Joiners, fitters and home owners need one small tool for the pocket or apron that marks square, mitre and parallel lines, gauges depth and height, and shows whether work is level or plumb. They need a 6-inch combination square: a rule that slides and locks in a head. The rule must also come out for use alone and go back in without tools. A marking point must travel with the tool. It works among sawdust, damp, sweaty hands and light oil, and is often laid flat on the bench on either side.

Sales are expected at 100,000 a year. The maker is a hand-tool firm with the usual metal and plastics trades: machining, forging, pressing, casting, moulding, grinding, heat treatment, welding, plating and painting. It marks by printing, laser or engraving, but has no etching line. Stock hardware, wire, strip, vials and fluids can be bought.

| Need | Target or limit |
| --- | --- |
| Rule | 6 inches long; 1/32 and 1/16 inch scales |
| Reference faces | at least 65 mm at 90°, 45 mm at 45° |
| Rule fully supported | up to 100 mm out, to either side |
| Squareness | within 0.1 mm per 100 mm |
| Mitre | 45° ± 0.25° |
| Holding | 50 N along the rule, after 0.3 N m by finger |
| Release | within two turns; slides below 5 N, but does not drop out under its own weight |
| Level | true within 2 mm per metre |
| Marking point | pulls out at 1 to 10 N |
| Thickness | 18 mm at most, nothing proud of the sides |
| Height across the rule | 105 mm at most |
| Mass | 180 g at most |

## Design

**What the right angle asks for**

An error of 0.1 mm per 100 mm has to be held by a short seat inside a pocket-sized head. On a seat about 40 mm long, a lift of only 0.04 mm at one end spends the whole allowance. So the lock must press the blade's edge onto the seat, and sawdust and slack must not decide the angle.

The other load is the 50 N push along the blade, held by a nut tightened to 0.3 N m. When slack, the blade needs enough drag to carry its own weight, about 0.4 N, and less than 5 N.

**Pulling the blade down, not sideways**

The simplest lock is a screw through the side of the head. It presses the blade on the slot's wall and leaves the edge free to lift. Its knob also stands out: even a 5 mm knob on a 15.9 mm head makes 21 mm, and the tool no longer lies flat.

I use a draw bolt that hooks into a groove in the blade's back and pulls the edge onto the slot's floor. Its nut sits in a window inside the head, where fingers reach it from both sides. The nut is 14.6 mm across, so it stays 0.65 mm below each side.

**An open head with two faces**

The square face is 76 mm long and the mitre face 50.5 mm. A solid head of this outline, 15.9 mm thick, is about 45 cm³, or some 290 g in zinc, which breaks the mass limit alone. The head is therefore a 4.2 mm web with full-width rims, 2.7 mm deep, along the working faces. A 3 mm strut ties the mitre arm to the foot.

Die-cast zinc suits 100,000 a year. It fills thin webs, needs only 1.5° of draft, and is easier on the die than aluminium. The die parts in the blade's plane, and the bores are drilled afterwards. After painting, the rims and faces are milled bright. Both faces and the slot are cut in one clamping, so the angles don't depend on setting the casting up twice.

The slot is 1.9 mm wide and 11 mm deep, and runs straight through so that a saw can cut it. Its floor is 39.5 mm long, broken only by the bolt's 7.5 mm bore. The blade covers all of it until 152.4 − 39.5 = 112.9 mm projects, on either side.

**The blade**

The blade is hardened 420 stainless steel, 152.4 × 20.7 × 1.8 mm. Its groove, 2.4 mm wide and 0.9 mm deep, lies on the centre line, so the blade can be turned end for end. It is open at both ends, so the blade slides out either way.

The front carries 1/32 and 1/16 inch scales, the back 1/16 and 1/8 inch. The lower scale rubs through a slot with 0.1 mm of play, where print would wear. The lines are engraved before hardening, deep enough to leave 0.2 mm once the faces are ground. Edges and ends are ground then too.

**The bolt and its nut**

The bolt is cold headed from 23MnB4 steel, with a rolled M5 thread, then milled, hardened and zinc plated. Above its 7.4 mm body a finger passes behind the blade and ends in a lip that reaches 0.7 mm into the groove. A cheek in front of the blade lets the bore guide the bolt on both sides for 8.4 mm, so it can't lean into the slot. Two wings, 12 mm across, lie along the slot's wall and stop the bolt turning.

The thread and the nut's face carry a dry PTFE film that keeps their friction near 0.10. The lip stays bare, since it has to grip. Thread and face then need about 0.88 mm of torque arm, so 0.3 N m pulls 300 / 0.88 ≈ 340 N. The blade is held at lip and floor: 2 × 0.15 × 340 = 102 N, or 2 × 0.10 × 340 = 68 N when it is oily. Without the film, at a friction of 0.15, the pull would be only 240 N and an oily blade would hold 48 N. The finger, 12.8 mm² in section, carries 27 MPa of tension and about 108 MPa of bending from the offset lip. That is low for a hardened bolt.

A spring of 0.5 mm wire sits in the nut's 4 mm recess and keeps the bolt pulled down when the nut is slack. At about 0.75 N/mm, squeezed from 11 to 4.8 mm one turn out, it gives 4.6 N. The drag is then 2 × 0.15 × 4.6 ≈ 1.4 N.

With the blade out, the bolt drops 0.5 mm onto a step in its bore. Ramps under the wings rise 0.8 mm, so the returning blade lifts the lip by itself.

**A level that is true by its fit**

The vial lies parallel to the square face. With that face on the work it reads level, and the blade then stands plumb. A vial along the blade would read through the clamp and any dirt beneath it.

A bought vial would save tooling, but unless its outside is true to its barrel each one must be set by hand. I mould the body in acrylic and turn barrel and outside in one chucking. The barrel swells from 6.5 to 6.9 mm, a radius of 10.7² / (2 × 0.2) ≈ 286 mm, so a slope of 2 mm per metre moves the bubble 0.57 mm. The outside is 8.98 mm in seats bored to 9.0 mm: 0.02 mm over 23.2 mm is 0.9 mm per metre. An acrylic cap is welded on ultrasonically, and a black ABS plug closes the bore.

**Keeping the scriber**

A hardened C45 pin, 2 mm thick, is pressed into a turned steel knob and stored in the foot. A moulded polyurethane bush grips it with a 1 mm land whose 1.5 mm hole stretches over the pin. The land stands free in the bore, since trapped between pin and zinc it would grip far harder. At a modulus near 20 MPa it presses with roughly 14 N, so the pin should pull out at about 3.5 N. A 1.7 mm hole would press with only 8 N, and oil could bring the pull down to 0.8 N.

Below the land the hole is 2.6 mm wide. The bush is 3.6 mm across in a 3.3 mm bore, and if it can't lengthen as it is pressed in, the hole closes to √(2.6² − 3.6² + 3.3²) ≈ 2.17 mm, which still clears the pin. A 2.4 mm hole would close to 1.9 mm and rub. The bush presses on its bore with about 26 N, so it should stay behind when the pin is pulled.

**Putting it together**

The vial is filled, capped and checked for leaks. The head lies with its square face on a level plate while the vial slides in from the foot. Glue is wicked into the seats, and the bubble is checked end for end before it sets. The plug and the bush follow. The bolt drops in from the slot; the spring and nut go on through the window. The blade slides in with the nut a turn slack. Both angles are checked against masters, and the scriber goes in last.

**Check against the brief**

- Rule: met, 152.4 mm with both scales. The lines have no figures or colour fill, which makes them slower to read; inch figures have yet to be added to the engraving.
- Reference faces: met, 76 and 50.5 mm.
- Support: met, 112.9 mm either way. Beyond 127.6 mm on the square side the tail is over the bolt's bore, and the angle is not to be trusted.
- Squareness and mitre: to be tested against masters, also with sawdust about. The slot must be brushed out if chips lift the blade.
- Holding: to be tested. It comes to about 102 N, and to 68 N with an oily blade. If the film on the thread and the nut's face wears off, an oily blade could hold only 2 × 0.10 × 240 = 48 N, so whether the film lasts among sawdust has to be tested. If it doesn't, the nut needs a low-friction washer, which isn't in the model yet.
- Release: met. One turn frees the blade, and 1.4 N of drag lies between its weight and 5 N.
- Level: to be tested. The fit as drawn allows 0.9 mm per metre, but with seat and vial both at the end of their tolerance it could reach an estimated 2.5 and miss, so the plate check must catch those, and their vials must be tilted true within the play before the glue sets. A plumb reading, taken on the blade, adds the blade's squareness error, up to 1 mm per metre, which leaves the vial only the other 1.
- Marking point: to be tested. Friction from 0.15 to 0.5 gives about 2.1 to 7 N, and an oily pin at 0.10 still 1.4 N. An old, oily bush may lose a quarter of its grip before it falls below 1 N; whether it loses more over the years has to be tested, and if so the land must be made longer.
- Thickness: met, 15.9 mm, with nothing proud.
- Height: met, 76 + 8 for the knob + 9.7 for the blade = 93.7 mm.
- Mass: met, estimated at 145 to 165 g.
- Damp and sweat: to be tested. The milled zinc faces are bare and will dull, and the carbon steel pin can rust, as can the blackened spring and knob. Those that do must be plated or made of stainless steel.

Engraving 428 lines a blade one by one is slow. It is the price of durable marks without an etching line. At 100,000 blades a year it comes to 42.8 million lines, so the machine time must be worked out before release.

design.py (build123d, millimetres) builds the pieces and their assembly, and ends with product, the parts list, where each made piece names the folder of its shop programs. Its other words: bodies: what moves as one, the first standing still; joins: how the copies of a body hold; joints: a tree, each at 0 in the pose drawn; after: joints that move first; holds_by: the pair that keeps a setting, or hand, or load; lifted: off the floor for this move; stops: copies that meet at the end of a range; springs: their two ends; order: each copy with the way it comes from, and how far; show: about six seconds of the product at work; stands: false if it is held, hung or bolted down; comes_out: pulls right out; in_place: wound, tied or threaded where it sits; yearly: how many are made in a year; spec: the ratings, loads, sizes and flows of such a product; turn: leaves its place by turning; aside: pushed off its place meanwhile.

FILE: design.py
"""Pocket combination square, 6 inch."""
from math import cos, pi, radians, sin, tan

from build123d import *

INCH = 25.4

# Blade: its middle is the origin
BLADE_INCHES, BLADE_W = 6, 20.7
BLADE_OUT = 108.3  # as set: from the square face to the end
BLADE_T = 1.8
GROOVE_W, GROOVE_DEEP = 2.4, 0.9  # along the middle of the back
TICK_L = {1: 7.0, 2: 5.3, 4: 4.6, 8: 3.8, 16: 3.0, 32: 2.3}  # by the fraction of an inch
TICK_DEEP, TICK_ANGLE = 0.2, 60
FRONT_SCALES = (32, 16)  # ticks an inch, on the upper and the lower edge
BACK_SCALES = (16, 8)

# Head: the square face is x = 0, the top flat z = 0, and the die parts at y = 0
HEAD_H, TOP_L, MITRE_L, MITRE_ANGLE = 76.0, 28.5, 50.5, 45
HEAD_T, WEB_T, STRUT_T = 15.9, 4.2, 3.0  # the back mirrors the front
RIM_W, ARM_W, FOOT_W = 2.7, 9.5, 26.2
COVE_R, COVE_DRAFT, COVE_CORNER_R = 6.0, 8, 2.0
BOLT_X, BOSS_D, SEAT_D, SEAT_Z = -21.0, 15.0, 12.0, -17.0
WINDOW_LEFT, WINDOW_RIGHT, WINDOW_TOP, WINDOW_LOW = -37.4, -5.7, -16.7, -44.7
WINDOW_R, SILL_ANGLE = 6.0, 30
BOSS_RUN = 10.0  # both bosses run on into the window, which trims them
STRUT_W, STRUT_ANGLE = 6.2, 41
STRUT_ROOT, STRUT_END, RAMP_ANGLE, RAMP_R = 12.5, 1.0, 20, 3.0  # its ramps: behind the mitre face, and short of the vial's frame
VIAL_X, VIAL_Z, VIAL_BOSS_D = -16.4, -59.0, 13.0
SIGHT_W, SIGHT_H, SIGHT_R = 13.0, 17.0, 0.5  # the vial's window
SCRIBER_X = -6.4
CORNER_R, FOOT_R, BLEND_R, EDGE_R = 4.0, 1.0, 1.0, 0.5
DRAFT, FACE_STOCK, RIM_STOCK, SEAT_STOCK = 1.5, 0.5, 0.3, 0.4
SLOT_DEEP = 11.0
SLOT_W = BLADE_T + 0.1  # its floor is flat up to both sides of the bolt's bore, and keeps the blade square to 5 inches out
BOLT_BORE, BOLT_BORE_DEEP, SHANK_HOLE = 7.5, 15.0, 5.3
MOUTH_D, MOUTH_DEEP = 9.2, 3.2  # the bore's mouth has room for the roots of the bolt's wings
VIAL_BORE = 9.0  # both seats of the vial are bored in line, parallel to the square face
SLEEVE_BORE, SLEEVE_BORE_DEEP, SCRIBER_HOLE, SCRIBER_HOLE_DEEP = 3.3, 6.5, 2.8, 30.0
DRILL_POINT = 118
PLAY = 0.2  # the clearance of the bolt's lip, the vial's cap and the plug

# Draw bolt: its top is z = 0
BOLT_L, BOLT_TIP = 28.9, 1.5
THREAD_D, THREAD_PITCH, THREAD_TOP = 5.0, 0.8, -17.0  # ISO metric M5
BOLT_D, BODY_L, TAPER_L = BOLT_BORE - 0.1, 13.3, 2.6  # with the blade in, its taper stays 0.5 above the bore's step
LIP_T, NOTCH_W, NOTCH_L = GROOVE_DEEP - PLAY, 2.4, SLOT_DEEP + 1.4
CHEEK_GAP = 3.0  # below the lip, a cheek faces the finger and keeps the bolt upright in its bore
WING_SPAN, WING_ROOT_R = 12.0, 1.3
LEAD_L, LEAD_UNDER, LEAD_OVER, LEAD_FRONT = 2.0, 0.8, 0.5, 0.3  # the wings taper, so that the blade's groove picks up the lip by itself

# Thumb nut and spring: the nut bears on z = 0
NUT_D, NUT_L, NUT_NOSE_D, NUT_EDGE, NUT_DRAFT = 14.6, 10.5, 13.8, 0.4, 1
FLUTES, FLUTE_FLANK = 36, 0.5
GRIP_ROWS, NOSE_ROWS, GRIP_RING_D, NOSE_RING_D, RING_R = 6, 3, 14.0, 13.0, 0.5
RECESS_D, RECESS_DEEP, RECESS_DRAFT = 7.8, 4.0, 3
SPRING_D, SPRING_WIRE, SPRING_COILS, SPRING_FREE = 7.0, 0.5, 3, 11.0  # 5 N keeps the slack blade on the slot's floor

# Vial: its middle is z = 0
VIAL_D, MARK_GAP = VIAL_BORE - 0.02, 9.5  # turned true to the barrel; its seats hold it level within 1 mm a metre
MARK_R = 0.2
VIAL_L, VIAL_END, VIAL_LEAD, BARREL_END_D, BARREL_MID_D = 25.0, 1.8, 0.4, 6.5, 6.9
CAP_D, SPIGOT_D, SPIGOT_L = VIAL_BORE - 2 * PLAY, BARREL_END_D - PLAY, 1.0  # the cap stays clear of the seat
RIDGE_H, RIDGE_W, RIDGE_TIP = 0.3, 0.5, 0.1  # the cap's energy director
BUBBLE_L, MENISCUS_R = 3.5, 6.0

# Vial plug: its flange bears on z = 0
PLUG_D, PLUG_H, PLUG_RIM, PLUG_FLAT_D = 12.2, 2.4, 1.0, 4.0
PLUG_STEM_D, PLUG_WALL, PLUG_LEAD, PLUG_GAP = VIAL_BORE - PLAY, 1.5, 0.4, 0.6  # its stem stops short of the vial

# Scriber and its sleeve: the knob's neck bears on z = 0
KNOB_D, KNOB_L, KNOB_NECK_D, KNOB_NECK_L, KNOB_EDGE = 6.0, 6.5, 3.6, 1.5, 0.4
KNURL_STARTS, KNURL_ROWS, KNURL_LEAD, KNURL_DEEP, KNURL_TIP = 16, 9, 24.0, 0.2, 0.1
KNOB_HOLE, PIN_SEAT = 2.2, 5.5
BUTT_D = KNOB_HOLE + 0.1  # the pin's butt is pressed in on a straight knurl, drawn plain
PIN_D, PIN_L, PIN_LEAD, BUTT_L = 2.0, 34.5, 0.2, 5.0
POINT_L, TIP_D, TIP_ANGLE = 6.0, 0.7, 60
SLEEVE_D, SLEEVE_L, SLEEVE_HOLE, SLEEVE_NOSE_D = SLEEVE_BORE + 0.3, 6.0, 2.6, 2.9  # a soft bush, drawn as moulded; its nose stands free in the bore
PINCH_D, PINCH_L, PINCH_LEAD = 1.5, 1.0, 1.0  # the land in its nose stretches over the pin and holds it by friction

# What follows from the sizes
BLADE_L = BLADE_INCHES * INCH
ALONG_MITRE = Vector(-1, 0).rotate(Axis.Z, MITRE_ANGLE)
SLOT_L = TOP_L + SLOT_DEEP / tan(radians(MITRE_ANGLE))
LIP_H, LIP_Y, FINGER_Y = SLOT_DEEP - (BLADE_W - GROOVE_W) / 2, BLADE_T / 2 - LIP_T, NOTCH_W / 2
CHEEK_Z = -LIP_H - CHEEK_GAP
BLANK_D = THREAD_D - 0.65 * THREAD_PITCH  # the shank where no thread is rolled
BOLT_DROP = BOLT_BORE_DEEP + (BOLT_BORE - SHANK_HOLE) / 2 / tan(radians(DRILL_POINT / 2)) - BODY_L - TAPER_L * (BOLT_D - SHANK_HOLE) / (BOLT_D - BLANK_D)
BOLT_LIFT = 7 * THREAD_PITCH  # with the nut on its last turn
BLADE_FREE = BLADE_OUT + SLOT_L + 1
RING_PITCH = NUT_L / (GRIP_ROWS + NOSE_ROWS)
GRIP_L = GRIP_ROWS * RING_PITCH
BARREL_L = VIAL_L - 2 * VIAL_END
VIAL_BORE_DEEP = HEAD_H + VIAL_Z + VIAL_L / 2  # the vial stands against the floor
PLUG_STEM_L = HEAD_H + VIAL_Z - VIAL_L / 2 - PLUG_GAP
TIP_L = TIP_D / 2 / tan(radians(TIP_ANGLE / 2))
KNURL_PITCH, KNURL_MIDDLE = KNURL_LEAD / KNURL_STARTS, -KNOB_NECK_L - KNOB_L / 2
FOOT_Z = KNOB_L + KNOB_NECK_L  # the head's foot above the floor
TOP_Z = FOOT_Z + HEAD_H
NUT_Z = TOP_Z + SEAT_Z
UP = (Align.CENTER, Align.CENTER, Align.MIN)
DOWN = (Align.CENTER, Align.CENTER, Align.MAX)


def mitre(inset, z):
    """The point at height z that lies inset behind the mitre face."""
    return Vector(-TOP_L + z / tan(radians(MITRE_ANGLE)) + inset / sin(radians(MITRE_ANGLE)), z)


def strut(inset, x):
    """The point at x that lies inset behind the strut's upper edge."""
    return Vector(x, WINDOW_LOW + (BOLT_X - x) * tan(radians(STRUT_ANGLE)) - inset / cos(radians(STRUT_ANGLE)))


def flange(inset):
    """The room behind the three faces, from inset inward."""
    low = -HEAD_H - ARM_W
    return [(-inset, low), (-inset, -inset), mitre(inset, -inset), mitre(inset, low)]


def round_corners(sketch, points, radius):
    fillet([sketch.vertices().sort_by_distance(p)[0] for p in points], radius)


def leaning(part, angle):
    """The faces that lean by angle from the way the die opens."""
    return part.faces().filter_by(lambda face: abs(face.normal_at().Y + sin(radians(angle))) < 0.001)


def point_length(d):
    return d / 2 / tan(radians(DRILL_POINT / 2))


def drilled(d, deep):
    """A blind hole that rises from z = 0, to cut."""
    with BuildPart() as hole:
        Cylinder(d / 2, deep, align=UP)
        with Locations((0, 0, deep)):
            Cone(d / 2, 0, point_length(d), align=UP)
    return hole.part


def tapered(d, length, angle):
    """A round that hangs from z = 0 and narrows by its draft."""
    return Cone(d / 2 - length * tan(radians(angle)), d / 2, length, align=DOWN, mode=Mode.PRIVATE)


def head_hollow():
    """What the die hollows out of one side: the cove behind the rims, down to the web, round both bosses."""
    with BuildPart() as hollow:
        with BuildSketch(Plane.XZ.offset(WEB_T / 2)):
            Polygon(*flange(RIM_W), align=None)
        extrude(amount=HEAD_T / 2)
        draft((hollow.faces() - hollow.faces().filter_by(Plane.XZ)).sort_by(Axis.Z)[1:], Plane.XZ.offset(HEAD_T / 2), -COVE_DRAFT)
        fillet(hollow.edges().group_by(Axis.Y)[-1].sort_by(Axis.Z)[1:], COVE_R)
        fillet(hollow.edges().sort_by_distance((-RIM_W, -HEAD_T / 2, -RIM_W))[0], COVE_CORNER_R)
        with Locations((BOLT_X, 0, 0)):
            Cylinder(BOSS_D / 2, BOSS_RUN - SEAT_Z, align=DOWN, mode=Mode.SUBTRACT)
        with Locations((VIAL_X, 0, WINDOW_LOW + BOSS_RUN)):
            Cylinder(VIAL_BOSS_D / 2, HEAD_H, align=DOWN, mode=Mode.SUBTRACT)
        bosses = hollow.faces().filter_by(lambda face: face.radius in (BOSS_D / 2, VIAL_BOSS_D / 2))
        fillet(bosses.edges().filter_by(GeomType.CIRCLE, reverse=True), BLEND_R)
    return hollow.part


def head_casting():
    """The head as the die halves form it, with stock on its faces, rims and nut seat."""
    inward = ALONG_MITRE.rotate(Axis.Z, 90)
    tip = Vector(-TOP_L, 0) + ALONG_MITRE * MITRE_L
    toe = tip + inward * RIM_W
    heel, knee = mitre(ARM_W, toe.Y), strut(STRUT_W, -FOOT_W)
    crotch = Axis(heel, ALONG_MITRE).intersect(Axis(knee, strut(STRUT_W, 0) - knee))
    sill = (WINDOW_RIGHT, WINDOW_LOW + (WINDOW_RIGHT - BOLT_X) * tan(radians(SILL_ANGLE)))
    with BuildPart() as head:
        with BuildSketch(Plane.XZ) as frame:
            Polygon((FACE_STOCK, -HEAD_H), (FACE_STOCK, FACE_STOCK), mitre(-FACE_STOCK, FACE_STOCK), tip - inward * FACE_STOCK,
                    toe, heel, crotch, knee, (-FOOT_W, -HEAD_H), align=None)
            round_corners(frame, [heel, crotch, knee], CORNER_R)
            round_corners(frame, [(-FOOT_W, -HEAD_H)], FOOT_R)
            with BuildSketch(mode=Mode.SUBTRACT) as window:
                Polygon(sill, (WINDOW_RIGHT, WINDOW_TOP), (WINDOW_LEFT, WINDOW_TOP), strut(0, WINDOW_LEFT), strut(0, BOLT_X), align=None)
                fillet(window.vertices(), WINDOW_R)
            with Locations((VIAL_X, VIAL_Z)):
                RectangleRounded(SIGHT_W, SIGHT_H, SIGHT_R, mode=Mode.SUBTRACT)
        extrude(amount=HEAD_T / 2 + RIM_STOCK)
        draft(head.faces() - head.faces().filter_by(Plane.XZ), Plane.XZ, DRAFT)
        add(head_hollow(), mode=Mode.SUBTRACT)
        with BuildSketch(Plane.XZ.offset(WEB_T / 2)):  # the strut is thinner than the web
            high, end = WINDOW_TOP - WINDOW_R, knee.X - STRUT_END
            Polygon(mitre(STRUT_ROOT, high), mitre(STRUT_ROOT, toe.Y), (end, knee.Y - WINDOW_R), (end, high), align=None)
        extrude(amount=(WEB_T - STRUT_T) / 2, dir=(0, 1, 0), taper=90 - RAMP_ANGLE, mode=Mode.SUBTRACT)
        fillet(leaning(head, 90 - RAMP_ANGLE).edges().filter_by(Plane.XZ), RAMP_R)
        walls = leaning(head, DRAFT)
        relief = (head.faces() - walls).filter_by_position(Axis.Y, -HEAD_T / 2, -EDGE_R).edges()
        fillet([edge for edge in walls.edges() if edge in relief], EDGE_R)  # all cast edges but the rim's
        with Locations((BOLT_X, 0, SEAT_Z - SEAT_STOCK)):  # nut seat
            Cylinder(SEAT_D / 2, RIM_W, 180, rotation=(0, 0, 180), align=(Align.CENTER, Align.MIN, Align.MIN))
        draft(head.faces(Select.LAST).filter_by(Plane.XY), Plane.XZ, DRAFT)
        mirror(about=Plane.XZ)
    return head.part


def make_head():
    with BuildPart() as head:
        add(head_casting())
        with BuildSketch(Plane.XZ):  # square face, top flat, mitre face and both rims are milled bright through the paint
            Polygon(*flange(0), align=None)
        extrude(amount=HEAD_T / 2, both=True, mode=Mode.INTERSECT)
        with Locations((BOLT_X, 0, SEAT_Z)):  # the nut seat is milled flat
            Cylinder(BOSS_D / 2, 2 * SEAT_STOCK, align=DOWN, mode=Mode.SUBTRACT)
        with BuildSketch(Plane.XZ):  # blade slot
            with Locations((0, -SLOT_DEEP)):
                Rectangle(2 * SLOT_L, 2 * SLOT_DEEP, align=(Align.CENTER, Align.MIN))
        extrude(amount=SLOT_W / 2, both=True, mode=Mode.SUBTRACT)
        with Locations(Pos(BOLT_X, 0, 0) * Rot(180, 0, 0)):
            add(drilled(MOUTH_D, MOUTH_DEEP), mode=Mode.SUBTRACT)
            add(drilled(BOLT_BORE, BOLT_BORE_DEEP), mode=Mode.SUBTRACT)
            Cylinder(SHANK_HOLE / 2, -SEAT_Z, align=UP, mode=Mode.SUBTRACT)
        with Locations((VIAL_X, 0, -HEAD_H)):
            Cylinder(VIAL_BORE / 2, VIAL_BORE_DEEP, align=UP, mode=Mode.SUBTRACT)
        with Locations((SCRIBER_X, 0, -HEAD_H)):
            add(drilled(SCRIBER_HOLE, SCRIBER_HOLE_DEEP), mode=Mode.SUBTRACT)
            Cylinder(SLEEVE_BORE / 2, SLEEVE_BORE_DEEP, align=UP, mode=Mode.SUBTRACT)
    return head.part


def tick_length(k, per_inch):
    return next(length for fraction, length in TICK_L.items() if k * fraction % per_inch == 0)


def make_blade():
    wide = 2 * TICK_DEEP * tan(radians(TICK_ANGLE / 2))
    with BuildPart() as blade:
        Box(BLADE_L, BLADE_T, BLADE_W)
        with Locations((0, BLADE_T / 2, 0)):
            Box(BLADE_L, 2 * GROOVE_DEEP, GROOVE_W, mode=Mode.SUBTRACT)
        vees = {length: Wedge(wide, TICK_DEEP, 2 * length, wide / 2, wide / 2, wide / 2, 2 * length - wide / 2, mode=Mode.PRIVATE) for length in TICK_L.values()}
        add([Rot(0, 0, turn) * Pos(k * INCH / per_inch - BLADE_L / 2, (TICK_DEEP - BLADE_T) / 2, side * BLADE_W / 2) * vees[tick_length(k, per_inch)]
             for turn, scales in ((0, FRONT_SCALES), (180, BACK_SCALES))
             for side, per_inch in zip((1, -1), scales)
             for k in range(1, BLADE_INCHES * per_inch)], mode=Mode.SUBTRACT)
    return blade.part


def make_draw_bolt():
    with BuildPart() as bolt:
        with BuildSketch(Plane.XZ):
            with BuildLine():
                side = Polyline((0, -BOLT_L), (0, 0), (BOLT_D / 2, 0), (BOLT_D / 2, -BODY_L), (BLANK_D / 2, -BODY_L - TAPER_L), (BLANK_D / 2, THREAD_TOP),
                                (THREAD_D / 2, THREAD_TOP), (THREAD_D / 2, BOLT_TIP - BOLT_L), (BLANK_D / 2, BOLT_TIP - BOLT_L))
                TangentArc(side @ 0, side @ 1, tangent=(1, 0))
            make_face()
        revolve(axis=Axis.Z)
        tip, back = WING_SPAN / 2, BLADE_T / 2
        with BuildSketch() as wings:  # two wings lie against the slot's wall and keep the bolt from turning
            Polygon((0, back), (0, LIP_Y), (tip - LEAD_L, LIP_Y), (tip, LIP_Y + LEAD_FRONT), (tip, back), align=None)
            mirror(about=Plane.YZ)
            Circle(BOLT_D / 2)
            round_corners(wings, [(-BOLT_D / 2, back), (BOLT_D / 2, back)], WING_ROOT_R)
        extrude(amount=-LIP_H)
        with BuildSketch(Plane.XZ):  # their ramps, over and under
            Polygon((tip - LEAD_L, 0), (tip, -LEAD_OVER), (tip, LEAD_UNDER - LIP_H), (tip - LEAD_L, -LIP_H), (WING_SPAN, -LIP_H), (WING_SPAN, 0), align=None)
        revolve(axis=Axis.Z, mode=Mode.SUBTRACT)
        with BuildSketch(Plane.YZ):  # the notch for the blade leaves the finger, its lip and the cheek
            Polygon((-BOLT_D, 0), (-BOLT_D, CHEEK_Z), (FINGER_Y, CHEEK_Z), (FINGER_Y, -LIP_H), (LIP_Y, -LIP_H), (LIP_Y, 0), align=None)
            with Locations((0, -(LIP_H + PLAY + NOTCH_L) / 2)):
                SlotOverall(NOTCH_L - LIP_H - PLAY, NOTCH_W, rotation=90)
        extrude(amount=WING_SPAN, both=True, mode=Mode.SUBTRACT)
    return bolt.part


def nut_casting():
    """The nut as it leaves the die: a fluted grip, a plain nose and the recess for the spring."""
    grip, nose = tapered(NUT_D, GRIP_L, NUT_DRAFT), tapered(NUT_NOSE_D, NUT_L, NUT_DRAFT)
    recess = tapered(RECESS_D, RECESS_DEEP, RECESS_DRAFT)
    with BuildPart() as nut:
        add(grip)
        with PolarLocations(NUT_D / 2, FLUTES):
            Box(FLUTE_FLANK, FLUTE_FLANK, 2 * NUT_L, rotation=(0, NUT_DRAFT, 45), mode=Mode.SUBTRACT)
        add(nose)
        chamfer(nut.edges().sort_by(Axis.Z)[0], NUT_EDGE)
        add(recess, mode=Mode.SUBTRACT)
    return nut.part


def make_thumb_nut():
    with BuildPart() as nut:
        add(nut_casting())
        with BuildSketch(Plane.XZ):  # ring grooves part the ribs into studs, and run on over the nose
            with Locations([(GRIP_RING_D / 2 + RING_R, -k * RING_PITCH) for k in range(GRIP_ROWS + 1)]):
                Circle(RING_R)
            with Locations([(NOSE_RING_D / 2 + RING_R, -(GRIP_ROWS + k) * RING_PITCH) for k in range(1, NOSE_ROWS)]):
                Circle(RING_R)
        revolve(axis=Axis.Z, mode=Mode.SUBTRACT)
        Cylinder(THREAD_D / 2, NUT_L, align=DOWN, mode=Mode.SUBTRACT)
    return nut.part


def make_spring():
    with BuildPart() as spring:
        Cylinder(SPRING_D / 2, RECESS_DEEP, align=UP)
        Cylinder(SPRING_D / 2 - SPRING_WIRE, RECESS_DEEP, align=UP, mode=Mode.SUBTRACT)
    return spring.part


def barrel():
    """The vial's cavity: widest in the middle, where the bubble comes to rest."""
    with BuildPart() as cavity:
        with BuildSketch(Plane.XZ):
            with BuildLine():
                wall = ThreePointArc((BARREL_END_D / 2, -BARREL_L / 2), (BARREL_MID_D / 2, 0), (BARREL_END_D / 2, BARREL_L / 2))
                Polyline(wall @ 1, (0, BARREL_L / 2), (0, -BARREL_L / 2), wall @ 0)
            make_face()
        revolve(axis=Axis.Z)
    return cavity.part


def make_vial_body():
    with BuildPart() as body:
        with Locations((0, 0, VIAL_L / 2)):
            Cylinder(VIAL_D / 2, VIAL_L - VIAL_END, align=DOWN)
        chamfer(body.edges().sort_by(Axis.Z)[-1], VIAL_LEAD)
        with BuildSketch(Plane.XZ):  # the two rings that it is read by
            with Locations((VIAL_D / 2, -MARK_GAP / 2), (VIAL_D / 2, MARK_GAP / 2)):
                Circle(MARK_R)
        revolve(axis=Axis.Z, mode=Mode.SUBTRACT)
        add(barrel(), mode=Mode.SUBTRACT)
    return body.part


def make_vial_cap():
    with BuildPart() as cap:
        Cylinder(CAP_D / 2, VIAL_END, align=DOWN)
        Cylinder(SPIGOT_D / 2, SPIGOT_L, align=UP)
        with BuildSketch(Plane.XZ):
            r = (CAP_D + BARREL_END_D) / 4
            Polygon((r - RIDGE_W / 2, 0), (r + RIDGE_W / 2, 0), (r + RIDGE_TIP / 2, RIDGE_H), (r - RIDGE_TIP / 2, RIDGE_H), align=None)
        revolve(axis=Axis.Z)
    return cap.part


def make_vial_liquid():
    with BuildPart() as liquid:
        add(barrel())
        split(bisect_by=Plane.XY.offset(SPIGOT_L - RIDGE_H - BARREL_L / 2))
        with Locations((0, 0, BARREL_L / 2 - BUBBLE_L + MENISCUS_R)):  # with the blade level, the bubble lies at the upper end
            Sphere(MENISCUS_R, mode=Mode.SUBTRACT)
    return liquid.part


def make_vial_plug():
    with BuildPart() as plug:
        with BuildSketch(Plane.XZ):
            with BuildLine():
                side = Polyline((PLUG_FLAT_D / 2, -PLUG_H), (0, -PLUG_H), (0, 0), (PLUG_D / 2, 0), (PLUG_D / 2, -PLUG_RIM))
                TangentArc(side @ 0, side @ 1, tangent=(1, 0))
            make_face()
        revolve(axis=Axis.Z)
        Cylinder(PLUG_STEM_D / 2, PLUG_STEM_L, align=UP)
        chamfer(plug.edges().sort_by(Axis.Z)[-1], PLUG_LEAD)
        with BuildSketch(Plane.XY.offset(PLUG_STEM_L)):
            Circle(PLUG_STEM_D / 2 - PLUG_WALL)
        extrude(amount=PLUG_H - PLUG_WALL + PLUG_STEM_L, dir=(0, 0, -1), taper=DRAFT, mode=Mode.SUBTRACT)
    return plug.part

def sleeve_hole():
    """The way through the sleeve, which narrows to the land that grips the pin."""
    land = SLEEVE_L - PINCH_L
    with BuildPart() as hole:
        with BuildSketch(Plane.XZ):
            Polygon((0, 0), (SLEEVE_HOLE / 2, 0), (SLEEVE_HOLE / 2, land - PINCH_LEAD), (PINCH_D / 2, land), (PINCH_D / 2, SLEEVE_L), (0, SLEEVE_L), align=None)
        revolve(axis=Axis.Z)
    return hole.part


def make_scriber_sleeve():
    with BuildPart() as sleeve:
        Cylinder(SLEEVE_D / 2, SLEEVE_L - PINCH_L, align=UP)
        chamfer(sleeve.edges().sort_by(Axis.Z)[-1], (SLEEVE_D - SLEEVE_NOSE_D) / 2, PINCH_LEAD, reference=sleeve.faces().sort_by(Axis.Z)[-1])
        Cylinder(SLEEVE_NOSE_D / 2, SLEEVE_L, align=UP)
        add(sleeve_hole(), mode=Mode.SUBTRACT)
    return sleeve.part

def make_scriber_pin():
    with BuildPart() as pin:
        with BuildSketch(Plane.XZ):
            Polygon((0, 0), (BUTT_D / 2, 0), (BUTT_D / 2, BUTT_L), (PIN_D / 2, BUTT_L), (PIN_D / 2, PIN_L - POINT_L), (TIP_D / 2, PIN_L - TIP_L), (0, PIN_L), align=None)
        revolve(axis=Axis.Z)
        chamfer(pin.edges().sort_by(Axis.Z)[0], PIN_LEAD)
    return pin.part


def make_scriber_knob():
    root = KNOB_D / 2 - KNURL_DEEP
    with BuildPart() as diamond:
        for radius, tall in ((root - KNURL_TIP, KNURL_PITCH - KNURL_TIP / 2), (KNOB_D / 2, KNURL_PITCH - KNURL_TIP - 2 * KNURL_DEEP)):
            wide = tall * 2 * pi * radius / KNURL_LEAD
            with BuildSketch(Plane.YZ.offset(radius)):
                Polygon((wide / 2, 0), (0, tall / 2), (-wide / 2, 0), (0, -tall / 2), align=None)
        loft()
    with BuildPart() as knob:
        with Locations((0, 0, KNURL_MIDDLE)):
            Cylinder(root, KNOB_L)
        with Locations([Pos(0, 0, KNURL_MIDDLE + (row - KNURL_ROWS // 2) * KNURL_PITCH / 2) * Rot(0, 0, (row + 1) * 180 / KNURL_STARTS) for row in range(KNURL_ROWS)]):
            with PolarLocations(0, KNURL_STARTS):
                add(diamond.part)
        with BuildSketch(Plane.XZ) as outline:
            with Locations((0, KNURL_MIDDLE)):
                Rectangle(KNOB_D / 2, KNOB_L, align=(Align.MIN, Align.CENTER))
            chamfer(outline.vertices().group_by(Axis.X)[-1], KNOB_EDGE)
        revolve(axis=Axis.Z, mode=Mode.INTERSECT)
        Cylinder(KNOB_NECK_D / 2, KNOB_NECK_L, align=DOWN)
        add(drilled(KNOB_HOLE, PIN_SEAT), rotation=(180, 0, 0), mode=Mode.SUBTRACT)
    return knob.part


if __name__ == "__main__":
    assembly = Compound(children=[
        Location((0, 0, TOP_Z)) * make_head(),  # Head-1
        Location((BLADE_OUT - BLADE_L / 2, 0, TOP_Z - SLOT_DEEP + BLADE_W / 2)) * make_blade(),  # Blade-1
        Location((BOLT_X, 0, TOP_Z)) * make_draw_bolt(),  # Draw bolt-1
        Location((BOLT_X, 0, NUT_Z)) * make_thumb_nut(),  # Thumb nut-1
        Location((BOLT_X, 0, NUT_Z - RECESS_DEEP)) * make_spring(),  # Spring-1
        Location((VIAL_X, 0, TOP_Z + VIAL_Z)) * make_vial_body(),  # Vial body-1
        Location((VIAL_X, 0, TOP_Z + VIAL_Z)) * make_vial_liquid(),  # Vial liquid-1
        Location((VIAL_X, 0, TOP_Z + VIAL_Z - BARREL_L / 2 - RIDGE_H)) * make_vial_cap(),  # Vial cap-1
        Location((VIAL_X, 0, FOOT_Z)) * make_vial_plug(),  # Vial plug-1
        Location((SCRIBER_X, 0, FOOT_Z + SLEEVE_BORE_DEEP - SLEEVE_L)) * make_scriber_sleeve(),  # Scriber sleeve-1
        Location((SCRIBER_X, 0, FOOT_Z - PIN_SEAT)) * make_scriber_pin(),  # Scriber pin-1
        Location((SCRIBER_X, 0, FOOT_Z)) * make_scriber_knob(),  # Scriber knob-1
    ])

product = {
    "name": "Pocket combination square, 6 inch",
    "yearly": 100000,
    "pieces": {
        "Head": {"folder": "head", "material": "zinc", "finish": "#0877c2 paint"},  # powder coat; the milled rims and faces are bare zinc
        "Blade": {"folder": "blade", "material": "stainless steel 420", "finish": "stainless steel"},
        "Draw bolt": {"folder": "draw_bolt", "material": "bolt steel 23MnB4", "finish": "zinc steel",  # dry PTFE film on the thread and the nut's face, not on the lip
                      "threads": [{"male": True, "d": THREAD_D, "pitch": THREAD_PITCH, "from": [0, 0, THREAD_TOP], "to": [0, 0, BOLT_TIP - BOLT_L]}]},
        "Thumb nut": {"folder": "thumb_nut", "material": "zinc", "finish": "chrome",
                      "threads": [{"male": False, "d": THREAD_D, "pitch": THREAD_PITCH, "from": [0, 0, -RECESS_DEEP], "to": [0, 0, -NUT_L]}]},
        "Spring": {"folder": "spring", "material": "spring steel", "finish": "blackened steel"},
        "Vial body": {"folder": "vial_body", "material": "acrylic", "finish": "clear"},
        "Vial liquid": {"bought": "mineral spirit, dyed blue, 0.64 ml", "material": "mineral spirit", "finish": "#4f9fee plastic", "grams": 0.5},
        "Vial cap": {"folder": "vial_cap", "material": "acrylic", "finish": "clear"},
        "Vial plug": {"folder": "vial_plug", "material": "ABS", "finish": "black plastic"},
        "Scriber sleeve": {"folder": "scriber_sleeve", "material": "TPU", "finish": "black plastic"},
        "Scriber pin": {"folder": "scriber_pin", "material": "steel C45", "finish": "steel"},
        "Scriber knob": {"folder": "scriber_knob", "material": "free-cutting steel 11SMnPb30", "finish": "blackened steel"},
    },
    "bodies": {"head": ["Head-1"], "bolt": ["Draw bolt-1"], "blade": ["Blade-1"], "nut": ["Thumb nut-1"], "scriber": ["Scriber pin-1", "Scriber knob-1"]},
    # The cap is drawn standing on its ridge; the ultrasonic weld melts that and shuts the gap
    "joins": [["Vial cap-1", "Vial body-1", "weld"], ["Vial body-1", "Head-1", "glue"], ["Vial plug-1", "Head-1", "glue"],
              ["Scriber sleeve-1", "Head-1", "press"], ["Scriber pin-1", "Scriber knob-1", "press"]],
    "joints": [
        # With the blade out, the spring draws the bolt down on its step; pushed up until its wings clear the top flat, it turns half round for a flipped blade
        {"name": "bolt", "type": "turn-slide", "on": "head", "moves": "bolt", "at": [BOLT_X, 0, TOP_Z], "axis": [0, 0, 1],
         "range": {"slide": [-BOLT_DROP, BOLT_LIFT], "turn": [0, 180]}, "after": {"lock": 360 * BOLT_LIFT / THREAD_PITCH, "blade": BLADE_FREE, "bolt.slide": LIP_H + 0.5}},
        {"name": "lock", "type": "screw", "on": "bolt", "moves": "nut", "at": [BOLT_X, 0, NUT_Z], "axis": [0, 0, -1], "pitch": THREAD_PITCH,
         "range": [0, 8.5 * 360], "comes_out": True},
        {"name": "blade", "type": "slide", "on": "head", "moves": "blade", "at": [BOLT_X, 0, TOP_Z], "axis": [-1, 0, 0],
         "range": [BLADE_OUT - BLADE_L - 1, BLADE_FREE], "after": {"lock": 360}, "comes_out": True, "holds_by": ["Draw bolt-1", "Blade-1"]},
        {"name": "scriber", "type": "slide", "on": "head", "moves": "scriber", "at": [SCRIBER_X, 0, FOOT_Z], "axis": [0, 0, -1], "range": [0, PIN_L],
         "comes_out": True, "lifted": True, "holds_by": ["Scriber sleeve-1", "Scriber pin-1"]},
    ],
    "stops": [{"joint": "bolt.slide", "at": -BOLT_DROP, "between": ["Draw bolt-1", "Head-1"]}, {"joint": "bolt.slide", "at": BOLT_LIFT, "between": ["Thumb nut-1", "Head-1"]},
              {"joint": "lock", "at": 0, "between": ["Thumb nut-1", "Head-1"]}, {"joint": "scriber", "at": 0, "between": ["Scriber knob-1", "Head-1"]}],
    "springs": [{"copy": "Spring-1", "from": ["head", [BOLT_X, 0, NUT_Z]], "to": ["nut", [BOLT_X, 0, NUT_Z - RECESS_DEEP]]}],
    "order": [
        {"put": ["Head-1"]},
        {"group": "vial", "steps": [{"put": ["Vial body-1"]}, {"put": ["Vial liquid-1"], "in_place": "poured"}, {"put": ["Vial cap-1"], "from": [0, 0, -1], "travel": 10}]},
        {"put": ["@vial"], "from": [0, 0, -1], "travel": 35},  # the head lies on its square face on a level plate; the bubble is checked end for end before the glue sets
        {"put": ["Vial plug-1", "Scriber sleeve-1"], "from": [0, 0, -1], "travel": 20},
        {"put": ["Draw bolt-1"], "from": [0, 0, 1], "travel": 35},
        {"put": ["Spring-1"], "path": [[0, 0, -13], [0, -20, 0]]},
        {"put": ["Thumb nut-1"], "path": [[0, 0, -9], [0, -20, 0]], "aside": {"Draw bolt-1": [0, 0, 4]}},
        {"put": ["Blade-1"], "from": [1, 0, 0], "travel": 60},  # the nut is a turn slack for this, and is then screwed home
        {"group": "scriber", "steps": [{"put": ["Scriber knob-1"]}, {"put": ["Scriber pin-1"], "from": [0, 0, 1], "travel": 10}]},
        {"put": ["@scriber"], "from": [0, 0, -1], "travel": 35},
    ],
    "show": [{"move": {"lock": 360}, "seconds": 1}, {"move": {"blade": 100}, "seconds": 1.5}, {"move": {"blade": BLADE_OUT - 3 * INCH}, "seconds": 1},
             {"move": {"lock": 0}, "seconds": 1}, {"move": {"scriber": PIN_L}, "seconds": 1}, {"move": {"scriber": 0}, "seconds": 1}],
    "stands": False,
    # 0.3 N m on the nut pulls the bolt with about 340 N, which holds even an oily blade with about 70 N
    "spec": {"size": [None, HEAD_T, 94], "grams": 145,
             "loads": [{"joint": "lock", "newton_metres": 0.3}, {"on": "Blade-1", "newtons": 50, "way": [-1, 0, 0], "at": [BLADE_OUT, 0, TOP_Z]}]},
}
